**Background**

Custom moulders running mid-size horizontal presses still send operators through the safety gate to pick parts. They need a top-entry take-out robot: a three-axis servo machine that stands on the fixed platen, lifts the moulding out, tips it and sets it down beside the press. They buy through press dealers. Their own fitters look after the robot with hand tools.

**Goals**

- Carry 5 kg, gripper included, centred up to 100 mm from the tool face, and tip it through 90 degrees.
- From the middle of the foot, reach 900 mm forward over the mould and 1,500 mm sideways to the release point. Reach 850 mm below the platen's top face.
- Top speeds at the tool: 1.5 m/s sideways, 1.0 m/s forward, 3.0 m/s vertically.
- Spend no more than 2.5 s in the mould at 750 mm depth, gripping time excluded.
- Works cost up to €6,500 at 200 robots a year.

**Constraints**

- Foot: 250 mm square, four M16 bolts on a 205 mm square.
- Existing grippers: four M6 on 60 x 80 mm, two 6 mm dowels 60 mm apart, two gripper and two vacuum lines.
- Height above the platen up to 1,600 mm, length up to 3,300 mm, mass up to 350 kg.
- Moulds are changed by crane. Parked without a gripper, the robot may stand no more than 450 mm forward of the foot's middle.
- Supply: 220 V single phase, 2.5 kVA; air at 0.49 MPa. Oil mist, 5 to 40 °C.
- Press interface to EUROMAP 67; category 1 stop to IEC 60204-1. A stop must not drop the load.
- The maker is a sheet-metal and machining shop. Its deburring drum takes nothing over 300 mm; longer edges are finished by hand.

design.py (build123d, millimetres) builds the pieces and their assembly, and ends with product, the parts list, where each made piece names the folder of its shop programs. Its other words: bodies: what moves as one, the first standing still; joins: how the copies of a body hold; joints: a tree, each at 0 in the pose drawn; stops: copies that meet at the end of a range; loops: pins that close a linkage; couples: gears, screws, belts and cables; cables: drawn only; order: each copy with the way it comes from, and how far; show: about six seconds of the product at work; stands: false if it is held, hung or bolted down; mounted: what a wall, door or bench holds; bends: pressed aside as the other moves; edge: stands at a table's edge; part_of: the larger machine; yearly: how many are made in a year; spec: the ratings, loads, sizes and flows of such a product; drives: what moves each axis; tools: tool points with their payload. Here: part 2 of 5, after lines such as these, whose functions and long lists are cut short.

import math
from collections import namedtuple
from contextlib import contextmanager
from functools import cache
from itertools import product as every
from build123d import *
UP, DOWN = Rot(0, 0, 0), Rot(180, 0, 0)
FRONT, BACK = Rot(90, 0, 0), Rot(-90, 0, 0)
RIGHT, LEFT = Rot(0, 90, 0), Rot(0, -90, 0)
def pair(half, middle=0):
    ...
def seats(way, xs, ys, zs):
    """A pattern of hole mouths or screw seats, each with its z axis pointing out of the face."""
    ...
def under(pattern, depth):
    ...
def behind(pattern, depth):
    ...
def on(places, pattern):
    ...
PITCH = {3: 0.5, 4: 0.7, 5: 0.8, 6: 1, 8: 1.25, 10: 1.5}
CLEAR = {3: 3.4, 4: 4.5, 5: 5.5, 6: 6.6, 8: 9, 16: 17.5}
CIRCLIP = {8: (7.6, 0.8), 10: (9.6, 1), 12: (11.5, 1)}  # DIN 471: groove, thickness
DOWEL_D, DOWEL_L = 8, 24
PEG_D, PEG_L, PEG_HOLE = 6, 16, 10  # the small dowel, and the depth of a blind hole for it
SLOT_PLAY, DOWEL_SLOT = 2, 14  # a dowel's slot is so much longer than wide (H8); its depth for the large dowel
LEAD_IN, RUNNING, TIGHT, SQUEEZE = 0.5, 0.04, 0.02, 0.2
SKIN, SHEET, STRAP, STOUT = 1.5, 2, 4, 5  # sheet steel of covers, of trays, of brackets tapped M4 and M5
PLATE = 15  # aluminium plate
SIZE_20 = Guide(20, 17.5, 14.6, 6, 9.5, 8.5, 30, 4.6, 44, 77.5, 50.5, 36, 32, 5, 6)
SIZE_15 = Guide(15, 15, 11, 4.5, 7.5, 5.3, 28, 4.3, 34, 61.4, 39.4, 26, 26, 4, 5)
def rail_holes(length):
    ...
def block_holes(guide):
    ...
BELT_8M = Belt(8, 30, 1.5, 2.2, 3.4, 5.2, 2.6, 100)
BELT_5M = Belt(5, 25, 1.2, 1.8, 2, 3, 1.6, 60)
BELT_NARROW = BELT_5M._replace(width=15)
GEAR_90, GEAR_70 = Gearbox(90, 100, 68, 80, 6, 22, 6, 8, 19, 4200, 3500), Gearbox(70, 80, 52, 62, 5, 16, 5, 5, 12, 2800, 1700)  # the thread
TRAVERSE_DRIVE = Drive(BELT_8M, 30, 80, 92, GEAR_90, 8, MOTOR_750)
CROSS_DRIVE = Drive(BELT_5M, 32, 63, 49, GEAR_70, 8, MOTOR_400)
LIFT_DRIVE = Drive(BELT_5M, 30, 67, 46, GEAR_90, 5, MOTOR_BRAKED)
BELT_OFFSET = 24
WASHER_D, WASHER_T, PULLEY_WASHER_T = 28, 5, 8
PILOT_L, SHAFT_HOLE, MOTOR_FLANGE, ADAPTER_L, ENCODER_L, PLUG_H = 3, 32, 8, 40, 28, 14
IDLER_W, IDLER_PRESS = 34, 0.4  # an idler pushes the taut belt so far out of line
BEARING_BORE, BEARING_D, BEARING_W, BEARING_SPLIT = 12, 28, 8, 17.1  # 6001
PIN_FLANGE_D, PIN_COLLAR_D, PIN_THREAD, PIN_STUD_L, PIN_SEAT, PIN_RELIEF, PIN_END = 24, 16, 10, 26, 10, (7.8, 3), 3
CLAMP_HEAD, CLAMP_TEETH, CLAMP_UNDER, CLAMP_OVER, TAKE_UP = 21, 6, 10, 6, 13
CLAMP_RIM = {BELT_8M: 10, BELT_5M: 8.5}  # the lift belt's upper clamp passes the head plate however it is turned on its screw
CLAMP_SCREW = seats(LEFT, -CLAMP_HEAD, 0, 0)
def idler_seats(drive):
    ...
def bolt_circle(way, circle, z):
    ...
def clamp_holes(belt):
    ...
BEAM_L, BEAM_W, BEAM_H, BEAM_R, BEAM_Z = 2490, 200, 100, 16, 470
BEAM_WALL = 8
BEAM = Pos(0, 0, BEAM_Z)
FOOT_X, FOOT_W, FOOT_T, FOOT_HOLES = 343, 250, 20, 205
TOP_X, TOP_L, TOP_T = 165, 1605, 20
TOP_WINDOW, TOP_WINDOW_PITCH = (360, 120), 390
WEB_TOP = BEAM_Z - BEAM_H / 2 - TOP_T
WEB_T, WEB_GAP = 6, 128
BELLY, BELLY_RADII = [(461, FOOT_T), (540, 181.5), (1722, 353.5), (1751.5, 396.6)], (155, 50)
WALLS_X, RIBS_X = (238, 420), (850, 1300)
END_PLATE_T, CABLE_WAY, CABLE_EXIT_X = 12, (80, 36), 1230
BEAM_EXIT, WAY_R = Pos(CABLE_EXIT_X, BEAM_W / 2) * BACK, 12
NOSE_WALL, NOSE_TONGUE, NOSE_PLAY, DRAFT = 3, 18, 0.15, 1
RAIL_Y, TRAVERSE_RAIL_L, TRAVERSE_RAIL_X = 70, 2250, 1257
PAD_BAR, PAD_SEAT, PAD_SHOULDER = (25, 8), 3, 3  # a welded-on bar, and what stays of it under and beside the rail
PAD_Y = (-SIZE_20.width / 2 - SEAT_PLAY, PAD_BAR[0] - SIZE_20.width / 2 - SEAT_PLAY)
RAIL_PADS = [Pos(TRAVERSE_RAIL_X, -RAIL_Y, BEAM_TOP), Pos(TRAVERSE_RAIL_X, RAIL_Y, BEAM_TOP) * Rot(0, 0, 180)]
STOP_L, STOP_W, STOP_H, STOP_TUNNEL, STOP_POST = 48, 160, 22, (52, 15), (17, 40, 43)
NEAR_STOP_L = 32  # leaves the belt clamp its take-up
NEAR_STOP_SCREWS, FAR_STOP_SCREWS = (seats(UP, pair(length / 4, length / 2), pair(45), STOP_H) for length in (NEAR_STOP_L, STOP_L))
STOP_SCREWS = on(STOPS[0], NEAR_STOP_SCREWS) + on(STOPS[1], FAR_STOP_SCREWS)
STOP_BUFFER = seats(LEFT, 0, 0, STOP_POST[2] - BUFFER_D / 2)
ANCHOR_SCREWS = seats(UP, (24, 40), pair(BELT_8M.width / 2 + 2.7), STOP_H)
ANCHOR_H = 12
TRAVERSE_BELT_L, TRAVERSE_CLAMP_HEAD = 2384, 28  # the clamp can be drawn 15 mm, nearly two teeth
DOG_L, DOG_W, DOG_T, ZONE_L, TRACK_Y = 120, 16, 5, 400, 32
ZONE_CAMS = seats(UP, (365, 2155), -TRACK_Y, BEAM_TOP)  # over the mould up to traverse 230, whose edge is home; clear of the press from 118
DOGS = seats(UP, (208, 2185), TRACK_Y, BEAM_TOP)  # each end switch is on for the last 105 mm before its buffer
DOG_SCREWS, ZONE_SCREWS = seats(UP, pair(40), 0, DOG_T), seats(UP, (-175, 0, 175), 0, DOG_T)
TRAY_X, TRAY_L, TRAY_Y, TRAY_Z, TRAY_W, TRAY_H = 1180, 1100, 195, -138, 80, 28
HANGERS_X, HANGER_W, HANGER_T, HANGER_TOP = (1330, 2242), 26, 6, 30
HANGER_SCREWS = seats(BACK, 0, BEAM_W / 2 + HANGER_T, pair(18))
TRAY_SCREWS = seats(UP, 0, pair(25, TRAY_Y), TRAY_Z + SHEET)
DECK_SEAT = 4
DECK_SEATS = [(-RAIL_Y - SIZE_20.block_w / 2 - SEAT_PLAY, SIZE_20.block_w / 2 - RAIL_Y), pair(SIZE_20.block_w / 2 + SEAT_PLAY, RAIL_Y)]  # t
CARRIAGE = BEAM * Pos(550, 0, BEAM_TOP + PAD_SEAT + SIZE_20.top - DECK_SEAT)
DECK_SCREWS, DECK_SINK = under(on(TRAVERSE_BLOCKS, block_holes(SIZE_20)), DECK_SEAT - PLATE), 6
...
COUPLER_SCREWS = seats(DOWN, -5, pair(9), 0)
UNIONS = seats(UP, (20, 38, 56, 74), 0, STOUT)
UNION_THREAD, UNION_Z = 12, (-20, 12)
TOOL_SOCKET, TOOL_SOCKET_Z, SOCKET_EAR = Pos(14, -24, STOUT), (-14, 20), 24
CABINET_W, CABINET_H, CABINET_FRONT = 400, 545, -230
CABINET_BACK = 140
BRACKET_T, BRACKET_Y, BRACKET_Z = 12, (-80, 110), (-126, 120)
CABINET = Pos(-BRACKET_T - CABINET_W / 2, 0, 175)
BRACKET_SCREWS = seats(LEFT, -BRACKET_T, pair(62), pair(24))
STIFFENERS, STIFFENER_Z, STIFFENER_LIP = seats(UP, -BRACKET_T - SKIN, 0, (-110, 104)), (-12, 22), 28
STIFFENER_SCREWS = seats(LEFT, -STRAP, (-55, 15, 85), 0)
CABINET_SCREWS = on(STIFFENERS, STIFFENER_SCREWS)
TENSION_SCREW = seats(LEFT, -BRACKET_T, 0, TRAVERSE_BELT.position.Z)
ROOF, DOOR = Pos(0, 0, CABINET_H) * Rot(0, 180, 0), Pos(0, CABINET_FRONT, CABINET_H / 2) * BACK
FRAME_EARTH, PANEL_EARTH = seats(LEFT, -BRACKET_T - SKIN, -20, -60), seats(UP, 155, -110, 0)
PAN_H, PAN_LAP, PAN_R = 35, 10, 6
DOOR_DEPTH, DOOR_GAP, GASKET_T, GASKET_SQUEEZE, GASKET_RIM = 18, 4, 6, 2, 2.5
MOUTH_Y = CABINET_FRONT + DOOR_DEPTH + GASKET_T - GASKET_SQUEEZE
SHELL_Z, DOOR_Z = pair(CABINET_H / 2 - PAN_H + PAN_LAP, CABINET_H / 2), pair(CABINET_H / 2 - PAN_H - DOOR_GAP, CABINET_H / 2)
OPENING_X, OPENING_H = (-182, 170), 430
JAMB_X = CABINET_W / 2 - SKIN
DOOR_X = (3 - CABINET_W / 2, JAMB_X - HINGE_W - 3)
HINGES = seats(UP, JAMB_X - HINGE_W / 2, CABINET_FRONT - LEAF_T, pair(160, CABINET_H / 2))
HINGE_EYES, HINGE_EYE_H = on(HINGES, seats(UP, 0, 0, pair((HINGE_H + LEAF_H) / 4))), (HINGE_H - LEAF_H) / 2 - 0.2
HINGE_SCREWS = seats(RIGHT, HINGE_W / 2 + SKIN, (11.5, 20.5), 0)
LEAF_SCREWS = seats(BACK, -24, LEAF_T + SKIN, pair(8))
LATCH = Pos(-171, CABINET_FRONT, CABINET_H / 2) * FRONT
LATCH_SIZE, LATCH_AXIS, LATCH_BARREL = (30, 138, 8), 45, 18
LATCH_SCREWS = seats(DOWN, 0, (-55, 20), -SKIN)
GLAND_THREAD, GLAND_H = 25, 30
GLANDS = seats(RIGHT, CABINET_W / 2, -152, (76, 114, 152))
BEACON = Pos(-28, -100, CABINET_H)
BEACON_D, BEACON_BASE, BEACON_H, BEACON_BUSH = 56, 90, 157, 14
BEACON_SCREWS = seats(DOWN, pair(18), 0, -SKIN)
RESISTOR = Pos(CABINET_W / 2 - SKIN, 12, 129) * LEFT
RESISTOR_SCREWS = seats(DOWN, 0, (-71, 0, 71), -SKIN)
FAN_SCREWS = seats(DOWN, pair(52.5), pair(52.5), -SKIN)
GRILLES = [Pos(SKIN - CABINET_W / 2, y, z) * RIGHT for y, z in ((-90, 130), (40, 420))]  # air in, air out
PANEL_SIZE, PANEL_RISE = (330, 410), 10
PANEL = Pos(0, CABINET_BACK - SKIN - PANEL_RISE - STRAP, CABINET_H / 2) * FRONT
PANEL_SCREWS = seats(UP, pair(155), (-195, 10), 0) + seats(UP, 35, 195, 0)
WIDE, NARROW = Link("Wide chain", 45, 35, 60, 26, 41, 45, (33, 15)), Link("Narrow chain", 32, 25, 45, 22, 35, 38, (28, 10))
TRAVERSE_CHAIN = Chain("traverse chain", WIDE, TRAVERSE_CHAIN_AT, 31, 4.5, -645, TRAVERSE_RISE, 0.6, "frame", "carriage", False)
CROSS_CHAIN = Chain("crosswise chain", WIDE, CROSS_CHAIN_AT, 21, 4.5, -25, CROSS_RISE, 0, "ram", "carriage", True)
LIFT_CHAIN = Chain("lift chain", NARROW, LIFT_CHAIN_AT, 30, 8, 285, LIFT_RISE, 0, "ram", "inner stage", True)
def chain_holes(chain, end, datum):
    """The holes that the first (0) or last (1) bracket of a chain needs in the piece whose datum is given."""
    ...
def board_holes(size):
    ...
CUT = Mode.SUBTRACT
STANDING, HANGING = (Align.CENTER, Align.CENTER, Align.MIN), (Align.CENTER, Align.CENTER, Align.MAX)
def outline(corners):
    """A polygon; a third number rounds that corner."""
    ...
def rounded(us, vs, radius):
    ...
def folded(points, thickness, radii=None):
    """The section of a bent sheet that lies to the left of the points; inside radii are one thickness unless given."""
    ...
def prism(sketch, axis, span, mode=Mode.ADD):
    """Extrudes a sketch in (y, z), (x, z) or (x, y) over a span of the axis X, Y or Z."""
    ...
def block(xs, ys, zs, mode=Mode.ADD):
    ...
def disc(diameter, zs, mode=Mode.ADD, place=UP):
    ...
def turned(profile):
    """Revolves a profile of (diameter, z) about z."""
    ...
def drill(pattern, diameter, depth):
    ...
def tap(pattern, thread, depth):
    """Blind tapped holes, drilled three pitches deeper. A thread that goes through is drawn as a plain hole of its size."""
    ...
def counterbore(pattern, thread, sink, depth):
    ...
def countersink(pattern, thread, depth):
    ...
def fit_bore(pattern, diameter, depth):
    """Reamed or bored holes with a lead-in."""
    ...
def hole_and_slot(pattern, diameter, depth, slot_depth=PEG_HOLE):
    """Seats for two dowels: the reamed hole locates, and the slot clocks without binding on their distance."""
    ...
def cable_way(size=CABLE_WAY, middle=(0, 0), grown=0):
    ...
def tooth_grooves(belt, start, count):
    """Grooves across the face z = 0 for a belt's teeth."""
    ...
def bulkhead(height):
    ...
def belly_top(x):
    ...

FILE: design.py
def make_pedestal_wall():
    return bulkhead(WEB_TOP - FOOT_T)


def make_inner_rib():
    return bulkhead(math.floor(WEB_TOP - belly_top(RIBS_X[0] + WEB_T)))


def make_outer_rib():
    return bulkhead(math.floor(WEB_TOP - belly_top(RIBS_X[1] + WEB_T)))


def make_belly():
    with BuildPart() as belly:
        prism(folded(BELLY, WEB_T, BELLY_RADII), "Y", pair(WEB_GAP / 2))
    return belly.part


def make_top_plate():
    with BuildPart() as plate:
        with BuildSketch():
            RectangleRounded(TOP_L, BEAM_W, 5)
            with GridLocations(TOP_WINDOW_PITCH, 0, 4, 1):
                RectangleRounded(*TOP_WINDOW, 20, mode=CUT)
        extrude(amount=TOP_T)
    return plate.part


def beam_section(inset):
    return rounded(pair(BEAM_W / 2 - inset), pair(BEAM_H / 2 - inset), BEAM_R - inset)


def make_beam():
    with BuildPart() as beam:
        prism(beam_section(0), "X", (0, BEAM_L))
        prism(beam_section(BEAM_WALL), "X", (0, BEAM_L), CUT)
        extrude(BEAM_EXIT * cable_way(), amount=-BEAM_WALL, mode=CUT)
        drill(on(RAIL_PADS, rail_holes(TRAVERSE_RAIL_L)), 5, BEAM_WALL)
        drill(under(STOP_SCREWS, STOP_H) + on(seats(UP, HANGERS_X, 0, 0), under(HANGER_SCREWS, HANGER_T)), 6, BEAM_WALL)
        drill(under(on(DOGS, DOG_SCREWS) + on(ZONE_CAMS, ZONE_SCREWS), DOG_T), 4, BEAM_WALL)
    return beam.part


def make_rail_pad():  # both are milled in one clamping after welding, with 5 mm of stock for the tube's bow and twist
    with BuildPart() as pad:
        block(pair(TRAVERSE_RAIL_L / 2), PAD_Y, (0, PAD_SEAT))
        block(pair(TRAVERSE_RAIL_L / 2), (SIZE_20.width / 2, PAD_Y[1]), (0, PAD_SEAT + PAD_SHOULDER))
        drill(under(rail_holes(TRAVERSE_RAIL_L), -PAD_SEAT), CLEAR[5], PAD_SEAT)
    return pad.part


def make_beam_end_plate():
    with BuildPart() as plate:
        prism(beam_section(BEAM_WALL + 0.1), "X", (0, END_PLATE_T))
        prism(cable_way(), "X", (0, END_PLATE_T), CUT)
        drill(under(BRACKET_SCREWS, BRACKET_T), 8, END_PLATE_T)
    return plate.part


def nose(inset):
    half, radius = BEAM_W / 2 - inset, BEAM_H / 2 - inset
    tip = half - 2 * radius * math.tan(math.radians(DRAFT))  # the flanks have draft
    with BuildPart() as solid:
        disc(2 * radius, pair(BEAM_W), place=FRONT)
        prism(outline([(0, -half), (2 * radius, -tip), (2 * radius, tip), (0, half)]), "Z", pair(BEAM_H), Mode.INTERSECT)
        fillet(solid.edges().filter_by(GeomType.LINE, reverse=True), BEAM_R - inset)
    return solid.part


def make_nose_cap():  # two tongues are bonded into the beam
    slope, top, reach = math.tan(math.radians(DRAFT / 2)), BEAM_H / 2 - BEAM_WALL - NOSE_PLAY, BEAM_H / 2
    half = BEAM_W / 2 - BEAM_R
    with BuildPart() as tongues:
        prism(outline([(x, top + slope * x) for x in (reach, -NOSE_TONGUE)] + [(x, top - 0.6 * NOSE_WALL - slope * x) for x in (-NOSE_TONGUE, reach)]), "Y", pair(BEAM_W))
        prism(outline([(x, side * (half + 2 * slope * x)) for side, x in ((1, reach), (1, -NOSE_TONGUE), (-1, -NOSE_TONGUE), (-1, reach))]), "Z", pair(BEAM_H), Mode.INTERSECT)
        disc(BEAM_H - NOSE_WALL, pair(BEAM_W), Mode.INTERSECT, FRONT)
        mirror(about=Plane.XY)
    with BuildPart() as cap:
        add(nose(0))
        add(nose(NOSE_WALL), mode=CUT)
        add(tongues.part)
    return cap.part


def buffer_stop(length, screws):
    block((0, length), pair(STOP_W / 2), (0, STOP_H))
    block((0, STOP_POST[0]), pair(STOP_POST[1] / 2), (0, STOP_POST[2]))
    block((0, length), pair(STOP_TUNNEL[0] / 2), (0, STOP_TUNNEL[1]), CUT)
    counterbore(screws, 6, 10, STOP_H)
    drill(STOP_BUFFER, 6, STOP_POST[0])


def make_end_stop():
    with BuildPart() as stop:
        buffer_stop(STOP_L, FAR_STOP_SCREWS)
        drill(ANCHOR_SCREWS, CLEAR[5], STOP_H)
    return stop.part


def make_near_stop():
    with BuildPart() as stop:
        buffer_stop(NEAR_STOP_L, NEAR_STOP_SCREWS)
    return stop.part


def make_belt_anchor():  # drawn up against the stop's tunnel, it squeezes the belt's fixed end
    with BuildPart() as anchor:
        block((0, STOP_L), pair(BELT_8M.width / 2 + CLAMP_RIM[BELT_8M]), (-ANCHOR_H, 0))
        tooth_grooves(BELT_8M, 0, CLAMP_TEETH)
        for side in (-1, 1):
            block((0, STOP_L), (side * BELT_8M.width / 2, side * BELT_8M.width), (-BELT_8M.tooth - 0.1, 0), CUT)
        drill(under(ANCHOR_SCREWS, STOP_H), 5, ANCHOR_H)
    return anchor.part


def dog(blank, screws):
    with BuildPart() as strip:
        prism(blank, "Z", (0, DOG_T))
        countersink(screws, 4, DOG_T)
    return strip.part


def make_switch_dog():
    return dog(rounded(pair(DOG_L / 2), pair(DOG_W / 2), 2), DOG_SCREWS)


def make_zone_cam():
    return dog(rounded(pair(ZONE_L / 2), pair(DOG_W / 2), 2), ZONE_SCREWS)


def make_lift_dog():
    (low, high), (front, back), tip = pair(LIFT_DOG_L / 2), LIFT_DOG_Y, LIFT_DOG_L / 2 + LIFT_DOG_NOSE
    return dog(outline([(low, front, 2), (high, front, 2), (high, LIFT_DOG_NOSE_Y, 2), (tip, LIFT_DOG_NOSE_Y, 2), (tip, back, 2), (low, back, 2)]), DOG_SCREWS)


def channel(width, height):
    return folded([(-width / 2, height), (-width / 2, 0), (width / 2, 0), (width / 2, height)], SHEET)


def make_chain_tray():
    datum = Pos(TRAY_X, TRAY_Y, TRAY_Z)
    with BuildPart() as tray:
        prism(channel(TRAY_W, TRAY_H), "X", (0, TRAY_L))
        chamfer(tray.edges().filter_by(Axis.Y).group_by(Axis.Z)[-1], 12)
        drill(on(on(datum.inverse(), seats(UP, HANGERS_X, 0, 0)), TRAY_SCREWS) + chain_holes(TRAVERSE_CHAIN, 0, BEAM * datum), CLEAR[5], SHEET)
    return tray.part


def make_tray_hanger():
    with BuildPart() as hanger:
        prism(folded([(BEAM_W / 2, HANGER_TOP), (BEAM_W / 2, TRAY_Z - HANGER_T), (TRAY_Y + TRAY_W / 2, TRAY_Z - HANGER_T)], HANGER_T), "X", pair(HANGER_W / 2))
        drill(HANGER_SCREWS, CLEAR[6], HANGER_T)
        drill(under(TRAY_SCREWS, SHEET), 5, HANGER_T)
    return hanger.part


# ======== Belt drives


def drive_seat(drive):
    """What a drive needs in its plate: the gearbox's pilot and screws, and two reamed holes for the idler pins."""
    drill([UP], SHAFT_HOLE, PLATE)
    fit_bore(behind([UP], PLATE), drive.gear.pilot, PILOT_L + LEAD_IN)
    counterbore(bolt_circle(UP, drive.gear.circle, 0), drive.gear.screw, 7, PLATE)
    fit_bore(idler_seats(drive), BEARING_BORE, PLATE)


def make_traverse_upright():  # dowelled and screwed from above: both drives come off with ram and saddle in place
    deck = PLATE - TRAVERSE_PULLEY_Z
    half = [(UPRIGHT_W / 2, deck), (UPRIGHT_W / 2, UPRIGHT_SHOULDER, 6), (UPRIGHT_HEAD / 2, UPRIGHT_SHOULDER, 9), (UPRIGHT_HEAD / 2, UPRIGHT_HEAD / 2, 20)]
    with BuildPart() as upright:
        prism(outline(half + [(-u, *rest) for u, *rest in half[::-1]]), "Z", (-PLATE, 0))
        drive_seat(TRAVERSE_DRIVE)
        drill(TRAVERSE_UPRIGHT_SCREWS, CLEAR[8], UPRIGHT_GRIP)
        hole_and_slot(TRAVERSE_UPRIGHT_DOWELS, PEG_D, PEG_HOLE)
    return upright.part


def make_crosswise_upright():  # screwed from the side to the saddle's milled edge, which sets it parallel to the ram
    deck, front = PLATE - CROSS_PULLEY_Z, CROSS_PULLEY_Y - CROSS_UPRIGHT_FRONT
    with BuildPart() as upright:
        prism(outline([(-64, deck), (60, deck), (front, -60, 10), (front, -12, 10), (30, 37, 10), (-30, 37, 10), (-64, -20, 10)]), "Z", (-PLATE, 0))
        drive_seat(CROSS_DRIVE)
        drill(CROSS_UPRIGHT_SCREWS, CLEAR[6], PLATE)
        tap(under(on(CROSS_AXIS.inverse() * CROSS_SENSOR, SENSOR_PAD_SCREWS), STRAP), 4, 8)
    return upright.part


def bearing_bores(width):
    """The inside of a wheel on two bearings, as (diameter, z) from its upper face to its lower."""
    seat = BEARING_D - TIGHT  # N7
    half = [(seat + 2 * LEAD_IN, width / 2), (seat, width / 2 - LEAD_IN), (seat, width / 2 - BEARING_W), (BEARING_D - 4, width / 2 - BEARING_W)]
    return half + [(diameter, -z) for diameter, z in half[::-1]]


def idler(diameter):
    z = IDLER_W / 2
    with BuildPart() as wheel:
        turned(bearing_bores(IDLER_W) + [(diameter - 2 * LEAD_IN, -z), (diameter, LEAD_IN - z), (diameter, z - LEAD_IN), (diameter - 2 * LEAD_IN, z)])
    return wheel.part


def make_idler():
    return idler(BELT_5M.idler)


def make_traverse_idler():
    return idler(BELT_8M.idler)


def circlip_end(size, diameter, grip):
    """A pin's end beyond its grip: DIN 471 groove and lead-in."""
    groove, width = CIRCLIP[size][0], CIRCLIP[size][1] + 0.1
    end = grip + PIN_END
    return [(diameter, grip), (groove, grip), (groove, grip + width), (diameter, grip + width), (diameter, end - LEAD_IN), (diameter - 2 * LEAD_IN, end), (0, end)]


def wheel_pin(collar, width):
    spigot, seat, (relief_d, relief_l) = BEARING_BORE - RUNNING, PIN_SEAT, PIN_RELIEF
    with BuildPart() as pin:
        stud = [(0, -PIN_STUD_L), (PIN_THREAD - 2, -PIN_STUD_L), (PIN_THREAD, 1 - PIN_STUD_L), (PIN_THREAD, -seat - relief_l), (relief_d, -seat - relief_l), (relief_d, -seat)]
        body = [(spigot - 2 * LEAD_IN, -seat), (spigot, LEAD_IN - seat), (spigot, 0), (PIN_FLANGE_D, 0), (PIN_FLANGE_D, collar - 1), (PIN_COLLAR_D, collar - 1), (PIN_COLLAR_D, collar), (BEARING_BORE, collar)]
        turned(stud + body + circlip_end(BEARING_BORE, BEARING_BORE, collar + width))
    return pin.part


def make_idler_pin():
    return wheel_pin(BELT_OFFSET - IDLER_W / 2, IDLER_W)


def make_doubler_pin():
    return wheel_pin(DOUBLER_COLLAR, DOUBLER_W)


def make_shaft_washer():
    with BuildPart() as washer:
        disc(WASHER_D, (0, WASHER_T))
        countersink([Pos(0, 0, WASHER_T)], GEAR_70.thread, WASHER_T)
    return washer.part


def make_pulley_washer():
    with BuildPart() as washer:
        disc(WASHER_D, (0, PULLEY_WASHER_T))
        drill([DOWN], CLEAR[GEAR_90.thread], PULLEY_WASHER_T)
    return washer.part


def belt_clamp(belt, head):
    """The belt's end lies on z = 0 from x = 0 on; a screw in the head draws it tight."""
    half, grip = belt.width / 2 + CLAMP_RIM[belt], CLAMP_TEETH * belt.pitch
    with BuildPart() as clamp:
        block((-head, 0), pair(half), (-CLAMP_UNDER, CLAMP_OVER))
        block((0, grip), pair(half), (-CLAMP_UNDER, -belt.tooth - 0.1))
        block((belt.pitch / 2, grip), pair(belt.width / 2), (-CLAMP_UNDER, 0))
        tooth_grooves(belt, 0, CLAMP_TEETH)
        drill(clamp_holes(belt), 4, CLAMP_UNDER)
        tap(seats(LEFT, -head, 0, 0), 6, head - 5)
    return clamp.part


def clamp_plate(belt):
    with BuildPart() as plate:
        prism(rounded((0.5, CLAMP_TEETH * belt.pitch), pair(belt.width / 2 + CLAMP_RIM[belt]), 2), "Z", (0, STRAP))
        drill(under(clamp_holes(belt), -STRAP), CLEAR[4], STRAP)
    return plate.part


def make_belt_clamp():
    return belt_clamp(BELT_5M, CLAMP_HEAD)


def make_clamp_plate():
    return clamp_plate(BELT_5M)


def make_traverse_clamp():
    return belt_clamp(BELT_8M, TRAVERSE_CLAMP_HEAD)


def make_traverse_clamp_plate():
    return clamp_plate(BELT_8M)


# ======== Carriage


def make_carriage_plate():
    with BuildPart() as plate:
        prism(rounded(DECK_X, DECK_Y, 5), "Z", (0, PLATE))
        prism(rounded(pair(IDLER_WAY[0] / 2, TRAVERSE_PULLEY_X), pair(IDLER_WAY[1] / 2), 4), "Z", (0, PLATE), CUT)
        prism(cable_way(DECK_CABLE_WAY[2:], DECK_CABLE_WAY[:2]), "Z", (0, PLATE), CUT)
        for seat in DECK_SEATS:
            block(DECK_X, seat, (0, DECK_SEAT), CUT)
        counterbore(DECK_SCREWS, 5, DECK_SINK, PLATE)
        drill(under(on(TRAVERSE_AXIS, TRAVERSE_UPRIGHT_SCREWS), UPRIGHT_GRIP), 8, PLATE)
        fit_bore(behind(on(TRAVERSE_AXIS, TRAVERSE_UPRIGHT_DOWELS), 0), PEG_D, PLATE)
        fit_bore(SADDLE_DOWELS, DOWEL_D, PLATE)
        drill(SADDLE_SCREWS + on(STAND, STAND_SCREWS), 6, SADDLE_TOP)
        drill(under(on(CLEAT, CLEAT_SCREWS), CLEAT_H) + chain_holes(TRAVERSE_CHAIN, 1, CARRIAGE), 5, PLATE)
        drill(on(DECK_BOARD, board_holes(JUNCTION_BOARD)) + under(on(DECK_SENSORS, SENSOR_SCREWS), SENSOR_W), 3, PLATE)
        drill([RELEASE_SENSOR * LEAD_HOLE], LEAD_HOLE_D, PLATE)
        drill([LEADS_HOLE * DOWN], LEADS_HOLE_D, PLATE)
        tap(under(COVER_SCREWS, SKIN), 4, 10)
    return plate.part


def make_saddle():  # the right blocks lie against the seat's flank; the left ones are tightened on a gauge of two rails
    with BuildPart() as saddle:
        block(SADDLE_X, SADDLE_Y, (PLATE, SADDLE_TOP))
        block(SADDLE_SEAT_X, SADDLE_Y, (SADDLE_FLOOR, SADDLE_TOP), CUT)
        counterbore(RAM_BLOCK_SCREWS, 5, SADDLE_SINK, SADDLE_T)
        counterbore(under(on(POSTS, POST_SCREWS), -SADDLE_T), 6, SADDLE_SINK, SADDLE_T)
        drill(SADDLE_SCREWS, CLEAR[6], SADDLE_T)
        hole_and_slot(behind(SADDLE_DOWELS, 0), DOWEL_D, SADDLE_T, DOWEL_SLOT)
        tap(under(on(CROSS_AXIS, CROSS_UPRIGHT_SCREWS), PLATE), 6, 17)
        tap(CROSS_END_POSTS, 3, 8)
    return saddle.part


def make_buffer_post():  # low in front, where the lift idler's nut passes over it
    with BuildPart() as post:
        Box(PLATE, POST_L, POST_H + POST_L, align=STANDING)
        split(bisect_by=Plane(Pos(0, 0, POST_H) * Rot(POST_SLANT, 0, 0)), keep=Keep.BOTTOM)
        tap(POST_SCREWS, 6, 16)
    return post.part


def make_cover_cleat():
    with BuildPart() as cleat:
        Box(PLATE, CLEAT_L, CLEAT_H, align=STANDING)
        drill(CLEAT_SCREWS, CLEAR[5], CLEAT_H)
        drill(under(SKIRT_SCREWS, SKIN), 4, PLATE)
    return cleat.part


def make_carriage_cover():
    (left, right), (front, back) = COVER_X, COVER_Y
    centre = Vector(right - COVER_R, COVER_TOP - COVER_R)
    ray = Vector(1, 0).rotate(Axis.Z, math.degrees(math.asin((VENT_Z[1] - centre.Y) / COVER_R)))
    with BuildPart() as slot:
        ends = [centre + ray * (COVER_R + way) for way in (5, -5)]
        prism(outline([(right - 5, VENT_Z[0]), (right + 5, VENT_Z[0])] + [(end.X, end.Y) for end in ends]), "Y", pair(VENT_W / 2))
    with BuildPart() as cover:
        prism(folded([(right, SKIRT[0][1]), (right, COVER_TOP), (left, COVER_TOP), (left, PLATE)], SKIN, (COVER_R - SKIN, SKIN)), "Y", (front + SKIN, back - SKIN))
        for y, z in SKIRT[1:]:
            block((0, right), (y, back), (SKIRT[0][1], z), CUT)
        with Locations(*[(0, y) for y in VENTS_Y]), GridLocations(0, VENT_PITCH, 1, VENT_SLOTS):
            add(slot.part, mode=CUT)
        extrude(COVER_EXIT * cable_way(COVER_WAY), amount=-SKIN, mode=CUT)
        drill(on(CLEAT, SKIRT_SCREWS), CLEAR[4], SKIN)
    return cover.part


def cover_end(hem):
    left, right = COVER_X
    return outline([(left, hem), (right, hem), (right, COVER_TOP, COVER_R), (left, COVER_TOP, 2 * SKIN)])


def make_cover_front():
    with BuildPart() as panel:
        prism(cover_end(COVER_HEM), "Y", (COVER_Y[0], COVER_Y[0] + SKIN))
        drill(COVER_SCREWS, CLEAR[4], SKIN)
    return panel.part


def make_cover_back():
    with BuildPart() as panel:
        prism(cover_end(SKIRT[-1][1]), "Y", (-SKIN, 0))
    return panel.part


def make_sensor_pad():  # carries the crosswise home switch from the upright, clear of the cover
    with BuildPart() as pad:
        prism(rounded((-SENSOR_L, SENSOR_PAD_ROOT), pair(SENSOR_PAD_W / 2), 2), "Z", (-STRAP, 0))
        prism(rounded(pair(SENSOR_PAD_WINDOW[0] / 2, SENSOR_GAP + STRAP / 2), pair(SENSOR_PAD_WINDOW[1] / 2), 2), "Z", (-STRAP, 0), CUT)
        drill(under(SENSOR_SCREWS, SENSOR_W), 3, STRAP)
        drill(SENSOR_PAD_SCREWS, CLEAR[4], STRAP)
    return pad.part


def make_chain_trough():
    datum = Pos(TROUGH_X, TROUGH_Y, TROUGH_Z)
    with BuildPart() as trough:
        prism(channel(TROUGH_W, TROUGH_H), "Y", (0, TROUGH_L))
        drill(on(datum.inverse() * STAND, TROUGH_SCREWS) + chain_holes(CROSS_CHAIN, 1, CARRIAGE * datum), CLEAR[5], SHEET)
    return trough.part


def make_trough_stand():
    top = TROUGH_Z - PLATE
    with BuildPart() as stand:
        prism(folded([(-STAND_FOOT, 0), (STOUT, 0), (STOUT, top), (-STAND_SHELF, top)], STOUT), "Y", pair(STAND_W / 2))
        drill(STAND_SCREWS, CLEAR[6], STOUT)
        drill(under(STAND_SCREWS, STOUT - top), 12, STOUT)  # for the driver
        drill(under(TROUGH_SCREWS, SHEET), 5, STOUT)
    return stand.part


# ======== Ram and head


def ram_section():
    inner, corner = RAM_W / 2 - RAM_WALL, RAM_W / 2 - RAM_CORNER
    half = [(corner, RAM_FLOOR, 3), (corner, 33, 3), (inner, 42, 3), (inner, RAM_H - 23, 3), (corner, RAM_H - RAM_CORNER, 3), (corner, RAM_H - RAM_WALL, 3)]
    with BuildSketch() as section:
        add(rounded(pair(RAM_W / 2), (0, RAM_H), 2))
        add(outline(half + [(-u, v, r) for u, v, r in half[::-1]]), mode=CUT)
        with Locations(*every(pair(RAM_PORT_X), RAM_PORT_Z)):
            Circle(3.4, mode=CUT)
    return section.sketch


def make_ram():
    with BuildPart() as ram:
        prism(ram_section(), "Y", (0, RAM_L))
        split(bisect_by=Plane((0, RAM_L, 0), z_dir=(0, -1, -1)))
        for seat in RAM_SEATS:
            block(seat, (0, RAM_L), (0, RAM_SEAT), CUT)
        drill(RAM_PORTS, 8, 22)
        fit_bore(RAM_DOWELS, PEG_D, PEG_HOLE)
        tap(under(on(RAM_DOGS, DOG_SCREWS), DOG_T), 4, 9)
        tap(on(RAM_RAILS, rail_holes(RAM_RAIL_L)) + under(on(TAIL_LUGS, LUG_SCREWS), LUG_SIZE[2]), 5, 9.5)
        drill(SHELF_POSTS, 5, RAM_WALL)
        drill(under(on(TAIL_CAP, TAIL_CAP_SCREWS), SKIN), 4, RAM_WALL)
    return ram.part


def make_tail_cap():
    with BuildPart() as cap:
        prism(folded([(-26, 0), (1, 0), (RAM_H, 1 - RAM_H)], SKIN), "X", pair(RAM_W / 2))
        drill(TAIL_CAP_SCREWS, CLEAR[4], SKIN)
    return cap.part


def lug(length, hole):
    with BuildPart() as bar:
        Box(*LUG_SIZE[:2], length, align=STANDING)
        drill(LUG_SCREWS, CLEAR[5], LUG_SIZE[2])
        drill(seats(FRONT, 0, -LUG_SIZE[1] / 2, LUG_REACH), hole, LUG_SIZE[1])
    return bar.part


def make_tension_lug():
    return lug(TENSION_LUG_L, CLEAR[6])


def make_stop_lug():
    return lug(LUG_SIZE[2], 6)


def make_head_plate():
    (low, high), (boss, crown), ram = HEAD_Z, HEAD_BOSS, ARM.inverse() * RAM
    with BuildPart() as plate:
        prism(outline([(HEAD_RIGHT, low), (HEAD_RIGHT, high), (boss / 2, high, 7), (boss / 2, crown), (-boss / 2, crown), (-boss / 2, high, 7), *HEAD_STEPS]), "Y", (0, PLATE))
        with Locations(LIFT_AXIS):
            drive_seat(LIFT_DRIVE)
        counterbore(under(on(ram, RAM_PORTS), -PLATE), 8, 8.5, PLATE)
        hole_and_slot(HEAD_DOWELS, PEG_D, PLATE)
        counterbore(under(on(ram * CROSS_BELT, CLAMP_SCREW), -PLATE), 6, 7, PLATE)
        counterbore(under(on(LIFT_BLOCKS, block_holes(SIZE_20)), -PLATE), 5, 8, PLATE)
        drill(GUARD_POSTS + under(on(ram, SHELF_SCREWS), STRAP) + chain_holes(LIFT_CHAIN, 0, ARM), 5, PLATE)
        drill(under(on(LIFT_END_SENSOR, SENSOR_SCREWS), SENSOR_W), 3, PLATE)
        drill([LIFT_END_SENSOR * LEAD_HOLE], LEAD_HOLE_D, PLATE)
        drill(under(NOSE_GUARD_SCREWS, SKIN), 4, PLATE)
        drill(HEAD_BUFFERS[2:], 6, PLATE)
        tap(HEAD_BUFFERS[:2], 6, 12)
        tap(under(STAY_SCREWS, STRAP), 5, 14)
    return plate.part

def make_sensor_bar():  # stiffens the guard and carries the arm-up switch
    (left, right), (low, high), (x, _, z) = SENSOR_BAR_X, SENSOR_BAR_Z, LIFT_SENSOR.position
    (near, far), top = pair(SENSOR_W / 2, x), z - SENSOR_HEAD_L
    with BuildPart() as bar:
        prism(outline([(left, low, 4), (right, low, 4), (right, high, 4), (far, high, 2), (far, top, 2), (near, top, 2), (near, high, 2), (left, high, 4)]), "Y", (-GUARD_DEPTH, STOUT - GUARD_DEPTH))
        drill(under(GUARD_POSTS, -GUARD_DEPTH), CLEAR[5], STOUT)
        drill(under(on(LIFT_SENSOR, SENSOR_SCREWS), SENSOR_W), 3, STOUT)
        drill([LIFT_SENSOR * LEAD_HOLE], LEAD_HOLE_D, STOUT)
    return bar.part


def make_drive_guard():
    with BuildPart() as guard:
        prism(outline([(GUARD_RIGHT, HEAD_Z[0]), (GUARD_RIGHT, HEAD_Z[1]), *HEAD_STEPS]), "Y", (-GUARD_DEPTH - SKIN, -GUARD_DEPTH))
        drill(under(GUARD_POSTS, -GUARD_DEPTH - SKIN), CLEAR[5], SKIN)
        drill(under([LIFT_SENSOR * LEAD_HOLE], -SKIN), LEAD_HOLE_D, SKIN)
    return guard.part


def make_guard_rim():
    with BuildPart() as rim:
        prism(folded([(GUARD_RIM_END, HEAD_Z[1]), *HEAD_STEPS, (GUARD_RIM_END, HEAD_Z[0])], SKIN), "Y", (-GUARD_DEPTH, -1))
    return rim.part


def make_belt_stay():  # holds one run of the doubling belt still; its finger works the crosswise home switch
    (low, high), (reach, *finger) = STAY_Z, STAY_DOG
    x, top = DOUBLER_X + DOUBLER_R, HEAD_GRIP.position.Z + GRIP_SIZE[0] / 2
    tip, crest = INNER_Y - GRIP_SIZE[1] / 2, top + GUSSET_H
    root, knee = zip((HEAD_RIGHT, x), STAY_BENDS_Y)
    along = Vector(knee) - Vector(root)
    with BuildPart() as stay:
        prism(folded([(HEAD_RIGHT, reach), root, knee, (x, tip)], STRAP), "Z", STAY_Z)
        side = [(tip, low), (PLATE - 1, low), (PLATE - 1, finger[0]), (reach, finger[0]), (reach, finger[1]), (PLATE - 1, finger[1]), (PLATE - 1, high), (-20, high), (GUSSET_Y, crest, GUSSET_R), (tip, crest)]
        prism(outline(side), "X", (0, 2 * x), Mode.INTERSECT)
        slope = outline([(GUSSET_RUN[0], crest), (GUSSET_RUN[1], top, GUSSET_R), (2 * along.length, top), (2 * along.length, crest)])
        extrude(Plane(root, along, along.cross(Vector(0, 0, 1))) * slope, amount=along.length, both=True, mode=CUT)
        drill(STAY_SCREWS, CLEAR[5], STRAP)
        drill(HEAD_LOCK, LOCK_HOLE, STRAP)
        drill(under(on(HEAD_GRIP, GRIP_SCREWS), GRIP_SIZE[2] + BELT_NARROW.thick), 4, STRAP)
    return stay.part


def make_nose_guard():  # closes the gap between head and carriage cover over the crosswise belt's nip; its slot passes the home switch's bar
    (left, right), finger = NOSE_GUARD_X, STAY_DOG[1:]
    with BuildPart() as guard:
        prism(folded([(left, PLATE), (right, PLATE), (right, NOSE_GUARD_END)], SKIN), "Z", NOSE_GUARD_Z)
        block(NOSE_GUARD_X, (NOSE_GUARD_SLOT_Y, NOSE_GUARD_END), pair(NOSE_GUARD_SLOT / 2, sum(finger) / 2), CUT)
        drill(NOSE_GUARD_SCREWS, CLEAR[4], SKIN)
    return guard.part


def make_valve_shelf():
    left, right, floor = HOOD_X[0] + SKIN, HOOD_X[1] - SKIN, HOOD_Z[0]
    with BuildPart() as shelf:
        prism(folded([(left, floor + SHELF_LIP), (left, floor), (right, floor), (right, floor + SHELF_LIP)], STRAP), "Y", (20, HOOD_L - 8))
        prism(folded([(0, floor + SHELF_FRONT), (0, floor), (SHELF_L, floor)], STRAP), "X", (STRAP, MAST_X[1]))
        drill(SHELF_SCREWS + MAST_SCREWS + under(SHELF_POSTS, RAM_H - SHELF_TOP), CLEAR[5], STRAP)
        drill(under(HOOD_SCREWS[0] + HOOD_SCREWS[1], SKIN) + under(on(VALVES, VALVE_SCREWS), VALVE_BASE[2]), 4, STRAP)
        drill(on(HEAD_BOARD, board_holes(JUNCTION_BOARD)), 3, STRAP)
    return shelf.part


def make_valve_hood():
    centre = Vector(HOOD_L - HOOD_R, HOOD_Z[1] - HOOD_R)
    mouth = [centre] + [centre + Vector(2 * HOOD_R, 0).rotate(Axis.Z, angle) for angle in HOOD_MOUTH]
    with BuildPart() as hood:
        prism(folded([(HOOD_L, SHELF_TOP + 1), (HOOD_L, HOOD_Z[1]), (0, HOOD_Z[1]), (0, HOOD_BROW)], SKIN, (HOOD_R - SKIN, SKIN)), "X", (HOOD_X[0] + SKIN, HOOD_X[1] - SKIN))
        prism(outline([(corner.X, corner.Y) for corner in mouth]), "X", pair(WIDE.width / 2 - 4, TROUGH_X - RAM_X), CUT)
        drill(EJECTORS, EJECTOR_THREAD + 0.5, SKIN)
    return hood.part


def hood_side():
    return outline([(0, HOOD_Z[0]), (HOOD_L, HOOD_Z[0]), (HOOD_L, HOOD_Z[1], HOOD_R), (0, HOOD_Z[1], 2 * SKIN)])


def make_hood_right_side():
    with BuildPart() as side:
        prism(hood_side(), "X", (HOOD_X[1] - SKIN, HOOD_X[1]))
        with Locations(*DISPLAYS):
            Box(DISPLAY_W + 0.4, DISPLAY_W + 0.4, SKIN, align=HANGING, mode=CUT)
        drill(HOOD_SCREWS[1] + HOOD_TIES[:1], CLEAR[4], SKIN)
    return side.part


def make_hood_left_side():  # comes off by itself, so that valves, ejectors and plugs are reached with the hood in place
    with BuildPart() as side:
        prism(hood_side(), "X", (HOOD_X[0], HOOD_X[0] + SKIN))
        extrude(HOOD_EXIT * cable_way(HOOD_WAY), amount=-SKIN, mode=CUT)
        drill(HOOD_SCREWS[0] + HOOD_TIES[1:], CLEAR[4], SKIN)
    return side.part


def make_chain_mast():
    left, right = MAST_X
    with BuildPart() as mast:
        prism(folded([(left, SHELF_TOP), (right, SHELF_TOP), (right, MAST_TOP), (left, MAST_TOP)], STOUT), "Y", MAST_Y)
        block(MAST_X, (MAST_Y[0] + MAST_SHELF_L, MAST_Y[1]), (MAST_TOP - 2.5 * STOUT, MAST_TOP), CUT)
        drill(MAST_TIES, MAST_TIE_D, STOUT)
        drill(under(MAST_SCREWS, STRAP) + chain_holes(CROSS_CHAIN, 0, RAM), 5, STOUT)
    return mast.part


# ======== Arm


def stage_section(width, depth, walls, pad, port, thread):
    """A tube with a thick pad in its front and back, which carry rail screws and four screw ports."""
    with BuildSketch() as hollow:
        Rectangle(width - 2 * walls[0], depth - 2 * walls[1])
        with GridLocations(0, depth, 1, 2):
            Rectangle(pad[0], 2 * pad[1], mode=CUT)
        fillet(hollow.vertices(), 0.6)
    with BuildSketch() as section:
        RectangleRounded(width, depth, 2)
        add(hollow.sketch, mode=CUT)
        with GridLocations(2 * port[0], 2 * port[1], 2, 2):
            Circle((thread - PITCH[thread]) / 2, mode=CUT)
    return section.sketch


def middle_section():
    return stage_section(MIDDLE_W, MIDDLE_D, MIDDLE_WALL, MIDDLE_PAD, MIDDLE_PORT, 6)


def inner_section():
    return stage_section(INNER_W, INNER_D, INNER_WALL, INNER_PAD, INNER_PORT, 5)


def make_middle_stage():
    with BuildPart() as stage:
        prism(middle_section(), "Z", (0, MIDDLE_L))
        prism(rounded(LIFT_SEAT_X, (LIFT_SEAT_Z, MIDDLE_L + 2 * LIFT_SEAT_R), LIFT_SEAT_R), "Y", (LIFT_RAIL.position.Y, MIDDLE_D / 2), CUT)
        block(STAGE_SEAT_X, (-MIDDLE_D / 2, STAGE_RAIL.position.Y), (0, MIDDLE_L), CUT)
        drill(MIDDLE_PORTS + behind(MIDDLE_PORTS, MIDDLE_L), 6, 18)
        drill(on(LIFT_RAIL, rail_holes(LIFT_RAIL_L)) + under(on(LIFT_LUG, LUG_SCREWS), LUG_SIZE[2]), 5, MIDDLE_PAD[1])
        drill(on(STAGE_RAIL, rail_holes(STAGE_RAIL_L)), 4, MIDDLE_PAD[1])
        drill(under(on(MIDDLE.inverse(), HEAD_LOCK), HEAD_RIGHT + STRAP - MIDDLE_W / 2), LOCK_HOLE, LOCK_DEPTH)
        drill(under(on(FLAG, FLAG_SCREWS), STRAP) + under(on(LIFT_DOGS, DOG_SCREWS), DOG_T), 4, MIDDLE_WALL[0])
    return stage.part


def make_stage_plate():  # closes the middle stage and its front rail, and carries belt end, pulley pillar and cover
    right, front = SLEEVE_X[1] - SKIN, SLEEVE_Y[0] + SKIN
    ear, tip = (LIFT_BELT * CLAMP_SCREW[0]).position, CATCH.position.Y - CATCH_RIM
    (outer, inner), lip = STAGE_LOCK_X, STAGE_LOCK_FRONT
    corners = [(ear.X - 12, -10, 5), (ear.X - 12, -38, 5), (outer, -82, 5), (outer, lip, 3), (inner, lip, 3), (inner, tip, 5), (STAGE_ARM_X, tip, STAGE_ARM_R)]
    corners += [(STAGE_ARM_X, front, 3), (right, front, 3), (right, SLEEVE_Y[1] - 2, 3), (15, -16, 5), (15, STAGE_TAIL_Y, 3), (-15, STAGE_TAIL_Y, 3), (-15, -10, 5)]
    with BuildPart() as plate:
        prism(outline(corners), "Z", (0, STAGE_PLATE_T))
        for seat in on(MIDDLE, MIDDLE_PORTS) + on(PILLARS[0], PILLAR_SCREWS) + [Pos(ear)]:
            drill(seats(DOWN, seat.position.X, seat.position.Y, 0), CLEAR[6], STAGE_PLATE_T)
        drill([CATCH], 6, STAGE_PLATE_T)
        drill(STAGE_LOCK, LOCK_HOLE, inner - outer)
        tap(under(SLEEVE_SCREWS, SKIN), 4, 10)
    return plate.part


def make_pulley_pillar():
    with BuildPart() as pillar:
        block(pair(PILLAR_W / 2), (-PILLAR_AXIS, PILLAR_H - PILLAR_AXIS), (-PLATE, 0))
        fit_bore([UP], BEARING_BORE, PLATE)
        tap(PILLAR_SCREWS, 6, 20)
    return pillar.part


def pillar_spacer(thickness):
    with BuildPart() as spacer:
        prism(rounded(pair(PILLAR_W / 2), pair(PLATE / 2), 2), "Z", (0, thickness))
        drill(seats(DOWN, tuple(seat.position.X for seat in PILLAR_SCREWS), 0, 0), CLEAR[6], thickness)
    return spacer.part


def make_pillar_packer():
    return pillar_spacer(PILLAR_PACKER)


def make_pillar_shim():  # each one taken from over the upper pillar tightens the doubling belt by about 70 N
    return pillar_spacer(PILLAR_SHIM)


def make_belt_grip():
    with BuildPart() as grip:
        Box(*GRIP_SIZE, align=HANGING)
        tooth_grooves(BELT_NARROW, -GRIP_SIZE[0] / 2, GRIP_SIZE[0] // BELT_NARROW.pitch)
        for side in (-1, 1):
            block(pair(GRIP_SIZE[0] / 2), (side * BELT_NARROW.width / 2, side * GRIP_SIZE[1]), (-BELT_NARROW.tooth - 0.1, 0), CUT)
        drill(GRIP_SCREWS, CLEAR[4], GRIP_SIZE[2])
    return grip.part


def make_grip_shim():
    with BuildPart() as shim:
        prism(rounded(pair(GRIP_SIZE[0] / 2), pair(GRIP_SIZE[1] / 2), 2), "Z", (0, GRIP_SHIM))
        drill(under(GRIP_SCREWS, GRIP_SIZE[2]), CLEAR[4], GRIP_SHIM)
    return shim.part


def make_lift_flag():
    (tip, front, back), x = FLAG_Y, FLAG_X + STRAP
    with BuildPart() as flag:
        prism(folded([(x, tip), (x, front), (-MIDDLE_W / 2, front), (-MIDDLE_W / 2, back)], STRAP), "Z", pair(FLAG_H / 2))
        drill(FLAG_SCREWS, CLEAR[4], STRAP)
    return flag.part


def make_arm_cover():
    with BuildPart() as cover:
        prism(folded([(SLEEVE_X[0], SLEEVE_Y[0]), (SLEEVE_X[1], SLEEVE_Y[0]), (SLEEVE_X[1], SLEEVE_Y[1])], SKIN), "Z", SLEEVE_Z)
        drill(on(STAGE_PLATES, SLEEVE_SCREWS), CLEAR[4], SKIN)
    return cover.part


def make_carrier():
    (width, thickness, length), (heel, heel_l) = CARRIER_SIZE, CARRIER_HEEL
    with BuildPart() as carrier:
        block(pair(width / 2), (-thickness, 0), pair(length / 2))
        block(pair(width / 2), (0, heel), (-length / 2, heel_l - length / 2))
        counterbore(under(on(STAGE_BLOCKS, block_holes(SIZE_15)), -thickness), 4, 4.2, thickness)
        counterbore(under(CARRIER_SCREWS, -heel), 6, heel, heel + thickness)
    return carrier.part


def make_inner_stage():
    with BuildPart() as stage:
        prism(inner_section(), "Z", (0, INNER_L))
        drill(INNER_PORTS + behind(INNER_PORTS, INNER_L), 5, 16)
        fit_bore(INNER_DOWELS, PEG_D, PEG_HOLE)
        drill(under(on(INNER.inverse() * CARRIER, CARRIER_SCREWS), CARRIER_SIZE[1]), 6, INNER_PAD[1])
        drill(under(on(ELBOW, ELBOW_SCREWS), ELBOW_T), 5, INNER_PAD[1])
        drill(under(on(INNER.inverse() * INNER_GRIP, GRIP_SCREWS), GRIP_SIZE[2] + BELT_NARROW.thick + GRIP_SHIM), 4, INNER_WALL[0])
        drill(TUBE_WAYS, TUBE_WAY_D, INNER_WALL[0])
        drill(under(on(INNER.inverse() * STAGE_PLATES[0], STAGE_LOCK), -INNER_W / 2 - STAGE_LOCK_X[0]), LOCK_HOLE + STAGE_LOCK_PLAY, INNER_WALL[0])
    return stage.part


def make_stage_cap():
    with BuildPart() as cap:
        prism(rounded(pair(INNER_W / 2), pair(INNER_D / 2), 2), "Z", (0, SHEET))
        drill(under(INNER_PORTS, INNER_L - SHEET), CLEAR[5], SHEET)
    return cap.part


def make_chain_plate():
    with BuildPart() as plate:
        prism(outline(ELBOW_PLATE), "Y", (-ELBOW_T, 0))
        drill(ELBOW_SCREWS, CLEAR[5], ELBOW_T)
        drill(chain_holes(LIFT_CHAIN, 1, ARM * INNER * ELBOW), 5, ELBOW_T)
    return plate.part


# ======== Wrist


def make_collar():
    width, depth, height = COLLAR_SIZE
    with BuildPart() as collar:
        prism(rounded(pair(width / 2), pair(depth / 2), 5), "Z", (-CYLINDER_LIP, height))
        block(pair(width / 2), CYLINDER_SEAT, (-CYLINDER_LIP, 0), CUT)
        counterbore(behind(INNER_PORTS, INNER_L), 5, 14, height)
        hole_and_slot(COLLAR_DOWELS, PEG_D, PEG_HOLE)
        tap(under(FORK_SCREWS, CYLINDER_L + FORK_T), 5, 17)
        tap(under(on(COUPLER, COUPLER_SCREWS), STOUT), 4, 10)
    return collar.part


def make_pivot_block():
    front, top, foot = PIVOT_Y - LUG_R, -CYLINDER_L, -CYLINDER_L - FORK_T
    neck = front + NECK_T
    with BuildPart() as pivot:
        block(pair(FORK_W / 2), pair(front), (foot, top + CYLINDER_LIP))
        block(pair(FORK_W / 2), CYLINDER_SEAT, (top, top + CYLINDER_LIP), CUT)
        with BuildSketch(Plane.YZ) as side:
            Polygon((front, PIVOT_Z), (neck, PIVOT_Z), (neck, foot), (0, foot), (0, top), (front, top), align=None)
            with Locations((PIVOT_Y, PIVOT_Z)):
                Circle(LUG_R)
            fillet(side.vertices().filter_by_position(Axis.X, neck - 0.1, neck + 0.1), 6.2)
        extrude(amount=LUG_W / 2, both=True)
        fit_bore([Pos(0, PIVOT_Y, PIVOT_Z) * side * Pos(0, 0, LUG_W / 2) for side in (LEFT, RIGHT)], BUSH_D, LUG_W)
        drill(seats(UP, 0, 0, top), 17, FORK_T)
        drill(FORK_SCREWS, CLEAR[5], FORK_T)
        drill([FLAT_STOP, UPRIGHT_STOP], 5, NECK_T)
    return pivot.part


def make_flip_bracket():
    with BuildPart() as bracket:
        with BuildSketch(Plane.YZ):
            add(outline([(-FLIP_L / 2, FLIP_BASE[0]), (FLIP_L / 2, FLIP_BASE[0]), (FLIP_L / 2, FLIP_TOP, 3), (10, FLIP_TOP, 4), (-10, 8, 10), (-14, FLIP_BASE[1], 7), (-FLIP_L / 2, FLIP_BASE[1])]))
        extrude(amount=FLIP_W / 2, both=True)
        fit_bore(seats(RIGHT, FLIP_W / 2, 0, 0), PIVOT_D, FLIP_W)
        fit_bore(seats(RIGHT, FLIP_W / 2, LEVER, LEVER), LINK_PIN_D, FLIP_W)
        block(pair(FLIP_GAP / 2), pair(FLIP_L), (FLIP_BASE[1], FLIP_L), CUT)
        drill(on(Pos(0, 0, FLIP_BASE[0]), TOOL_SCREWS), 5, FLIP_BASE[1] - FLIP_BASE[0])
    return bracket.part


def make_flip_link():
    with BuildPart() as link:
        with BuildSketch():
            SlotCenterToCenter(LINK_L, LINK_W)
        extrude(amount=STOUT / 2, both=True)
        fit_bore(seats(UP, pair(LINK_L / 2), 0, STOUT / 2), LINK_BUSH_D, STOUT)
    return link.part


def headed_pin(size, grip, pressed=False):
    neck = [(size + PIN_PRESS, 0), (size + PIN_PRESS, PIN_PRESS_L), (size - RUNNING, PIN_PRESS_L + LEAD_IN)] if pressed else [(size - RUNNING, 0)]
    with BuildPart() as pin:
        turned([(0, -PIN_HEAD), (size + 3, -PIN_HEAD), (size + 4, LEAD_IN - PIN_HEAD), (size + 4, 0)] + neck + circlip_end(size, size - RUNNING, grip))
    return pin.part


def make_pivot_pin():
    return headed_pin(PIVOT_D, FLIP_GRIP, pressed=True)


def make_lever_pin():
    return headed_pin(LINK_PIN_D, FLIP_GRIP, pressed=True)


def make_rod_pin():
    return headed_pin(LINK_PIN_D, EYE_GRIP)


def make_tool_plate():
    with BuildPart() as plate:
        prism(rounded(pair(TOOL_SIZE[0] / 2), pair(TOOL_SIZE[1] / 2), 3), "Z", (0, TOOL_SIZE[2]))
        countersink(TOOL_SCREWS, 5, TOOL_SIZE[2])
        drill(seats(DOWN, pair(TOOL_HOLES[0] / 2), pair(TOOL_HOLES[1] / 2), 0), 6, TOOL_SIZE[2])  # four M6 for the gripper
        fit_bore(seats(DOWN, pair(TOOL_HOLES[0] / 2), 0, 0), PEG_D, TOOL_SIZE[2])  # two H7 holes for the gripper's dowels
    return plate.part


def make_coupler_bracket():
    with BuildPart() as bracket:
        prism(rounded(COUPLER_X, pair(COUPLER_W / 2), 3), "Z", (0, STOUT))
        prism(rounded(pair(SOCKET_EAR / 2, TOOL_SOCKET.position.X), (TOOL_SOCKET.position.Y - SOCKET_EAR / 2, 0), 5), "Z", (0, STOUT))
        drill(COUPLER_SCREWS, CLEAR[4], STOUT)
        drill(UNIONS + [TOOL_SOCKET], UNION_THREAD + 0.5, STOUT)
    return bracket.part


# ======== Cabinet


def make_cabinet_bracket():
    with BuildPart() as bracket:
        prism(rounded(BRACKET_Y, BRACKET_Z, 5), "X", (-BRACKET_T, 0))
        prism(cable_way(), "X", (-BRACKET_T, 0), CUT)
        countersink(BRACKET_SCREWS, 8, BRACKET_T)
        drill(under(CABINET_SCREWS, STRAP + SKIN), 8, BRACKET_T)
        drill(under(FRAME_EARTH, SKIN), 5, BRACKET_T)
        drill(TENSION_SCREW, CLEAR[6], BRACKET_T)
    return bracket.part


def make_cabinet_shell():
    half, beam = CABINET_W / 2, CABINET.inverse() * BEAM
    with BuildPart() as shell:
        prism(folded([(half, CABINET_FRONT), (half, CABINET_BACK), (-half, CABINET_BACK), (-half, MOUTH_Y + SKIN)], SKIN), "Z", SHELL_Z)
        prism(cable_way(middle=(0, beam.position.Z)), "X", (0, half), CUT)
        with BuildSketch(*[Plane(grille) for grille in GRILLES]):
            with GridLocations(9, 0, 10, 1):
                SlotOverall(90, 5, rotation=90)
        extrude(amount=-SKIN, mode=CUT)
        drill(on(beam, under(CABINET_SCREWS, STRAP)), CLEAR[8], SKIN)
        drill(under(on(beam, TENSION_SCREW), -SKIN), 20, SKIN)  # room for a socket spanner
        drill(GLANDS, GLAND_THREAD + 0.4, SKIN)
        drill(on(HINGE_EYES, HINGE_SCREWS) + on(RESISTOR, RESISTOR_SCREWS) + on(GRILLES, FAN_SCREWS), CLEAR[4], SKIN)
        drill(under(on(PANEL, PANEL_SCREWS), STRAP + PANEL_RISE) + on(beam, FRAME_EARTH), CLEAR[5], SKIN)
    return shell.part


def make_wall_stiffener():  # carries the cabinet's weight from the bracket out to the corners
    low, high = STIFFENER_Z
    with BuildPart() as stiffener:
        prism(folded([(0, low), (0, high), (-STIFFENER_LIP, high)], STRAP), "Y", (MOUTH_Y + SKIN, CABINET_BACK - 2 * SKIN))
        drill(STIFFENER_SCREWS, CLEAR[8], STRAP)
    return stiffener.part


def door_frame(xs, zs, thickness, rim):
    with BuildPart() as frame:
        prism(rounded(xs, zs, SKIN if rim else PAN_R), "Y", (0, thickness))
        prism(rounded((OPENING_X[0] - rim, OPENING_X[1] + rim), pair(OPENING_H / 2 + rim, CABINET_H / 2), 8), "Y", (0, thickness), CUT)
    return frame.part


def make_door_frame():
    return door_frame((-CABINET_W / 2, JAMB_X), (SKIN, CABINET_H - SKIN), SKIN, 0)


def make_door_gasket():
    return door_frame(*[(low - GASKET_RIM, high + GASKET_RIM) for low, high in (DOOR_X, DOOR_Z)], GASKET_T, 6)


def pan(xs, ys, height, radius):  # the corner seams and reliefs are welded shut before coating; drawn as bent
    """A sheet on z = 0 with all four edges bent up."""
    zone = radius + SKIN + 0.5
    for (a, b), axis, span in ((xs, "Y", ys), (ys, "X", xs)):
        prism(folded([(a, height), (a, 0), (b, 0), (b, height)], SKIN, (radius, radius)), axis, (span[0] + zone, span[1] - zone))
    for x in (xs[0], xs[1] - SKIN):
        block((x, x + SKIN), (ys[0] + SKIN + 0.3, ys[1] - SKIN - 0.3), (zone, height))
    for y in (ys[0], ys[1] - SKIN):
        block((xs[0] + SKIN + 0.3, xs[1] - SKIN - 0.3), (y, y + SKIN), (zone, height))


def make_cabinet_floor():
    with BuildPart() as floor:
        pan(pair(CABINET_W / 2 + SKIN), (CABINET_FRONT - SKIN, CABINET_BACK + SKIN), PAN_H, PAN_R)
    return floor.part


def make_cabinet_roof():
    beacon = ROOF.inverse() * BEACON
    with BuildPart() as roof:
        add(make_cabinet_floor())
        drill(on(beacon, BEACON_SCREWS), CLEAR[4], SKIN)
        drill([beacon], BEACON_BUSH, SKIN)
    return roof.part


def make_door():
    latch = DOOR.inverse() * LATCH
    with BuildPart() as door:
        pan(DOOR_X, pair((DOOR_Z[1] - DOOR_Z[0]) / 2), DOOR_DEPTH, SKIN)
        drill(on(on(DOOR.inverse(), HINGES), LEAF_SCREWS) + on(latch, LATCH_SCREWS), CLEAR[4], SKIN)
        drill([latch * Pos(0, LATCH_AXIS)], LATCH_BARREL + 0.5, SKIN)
    return door.part
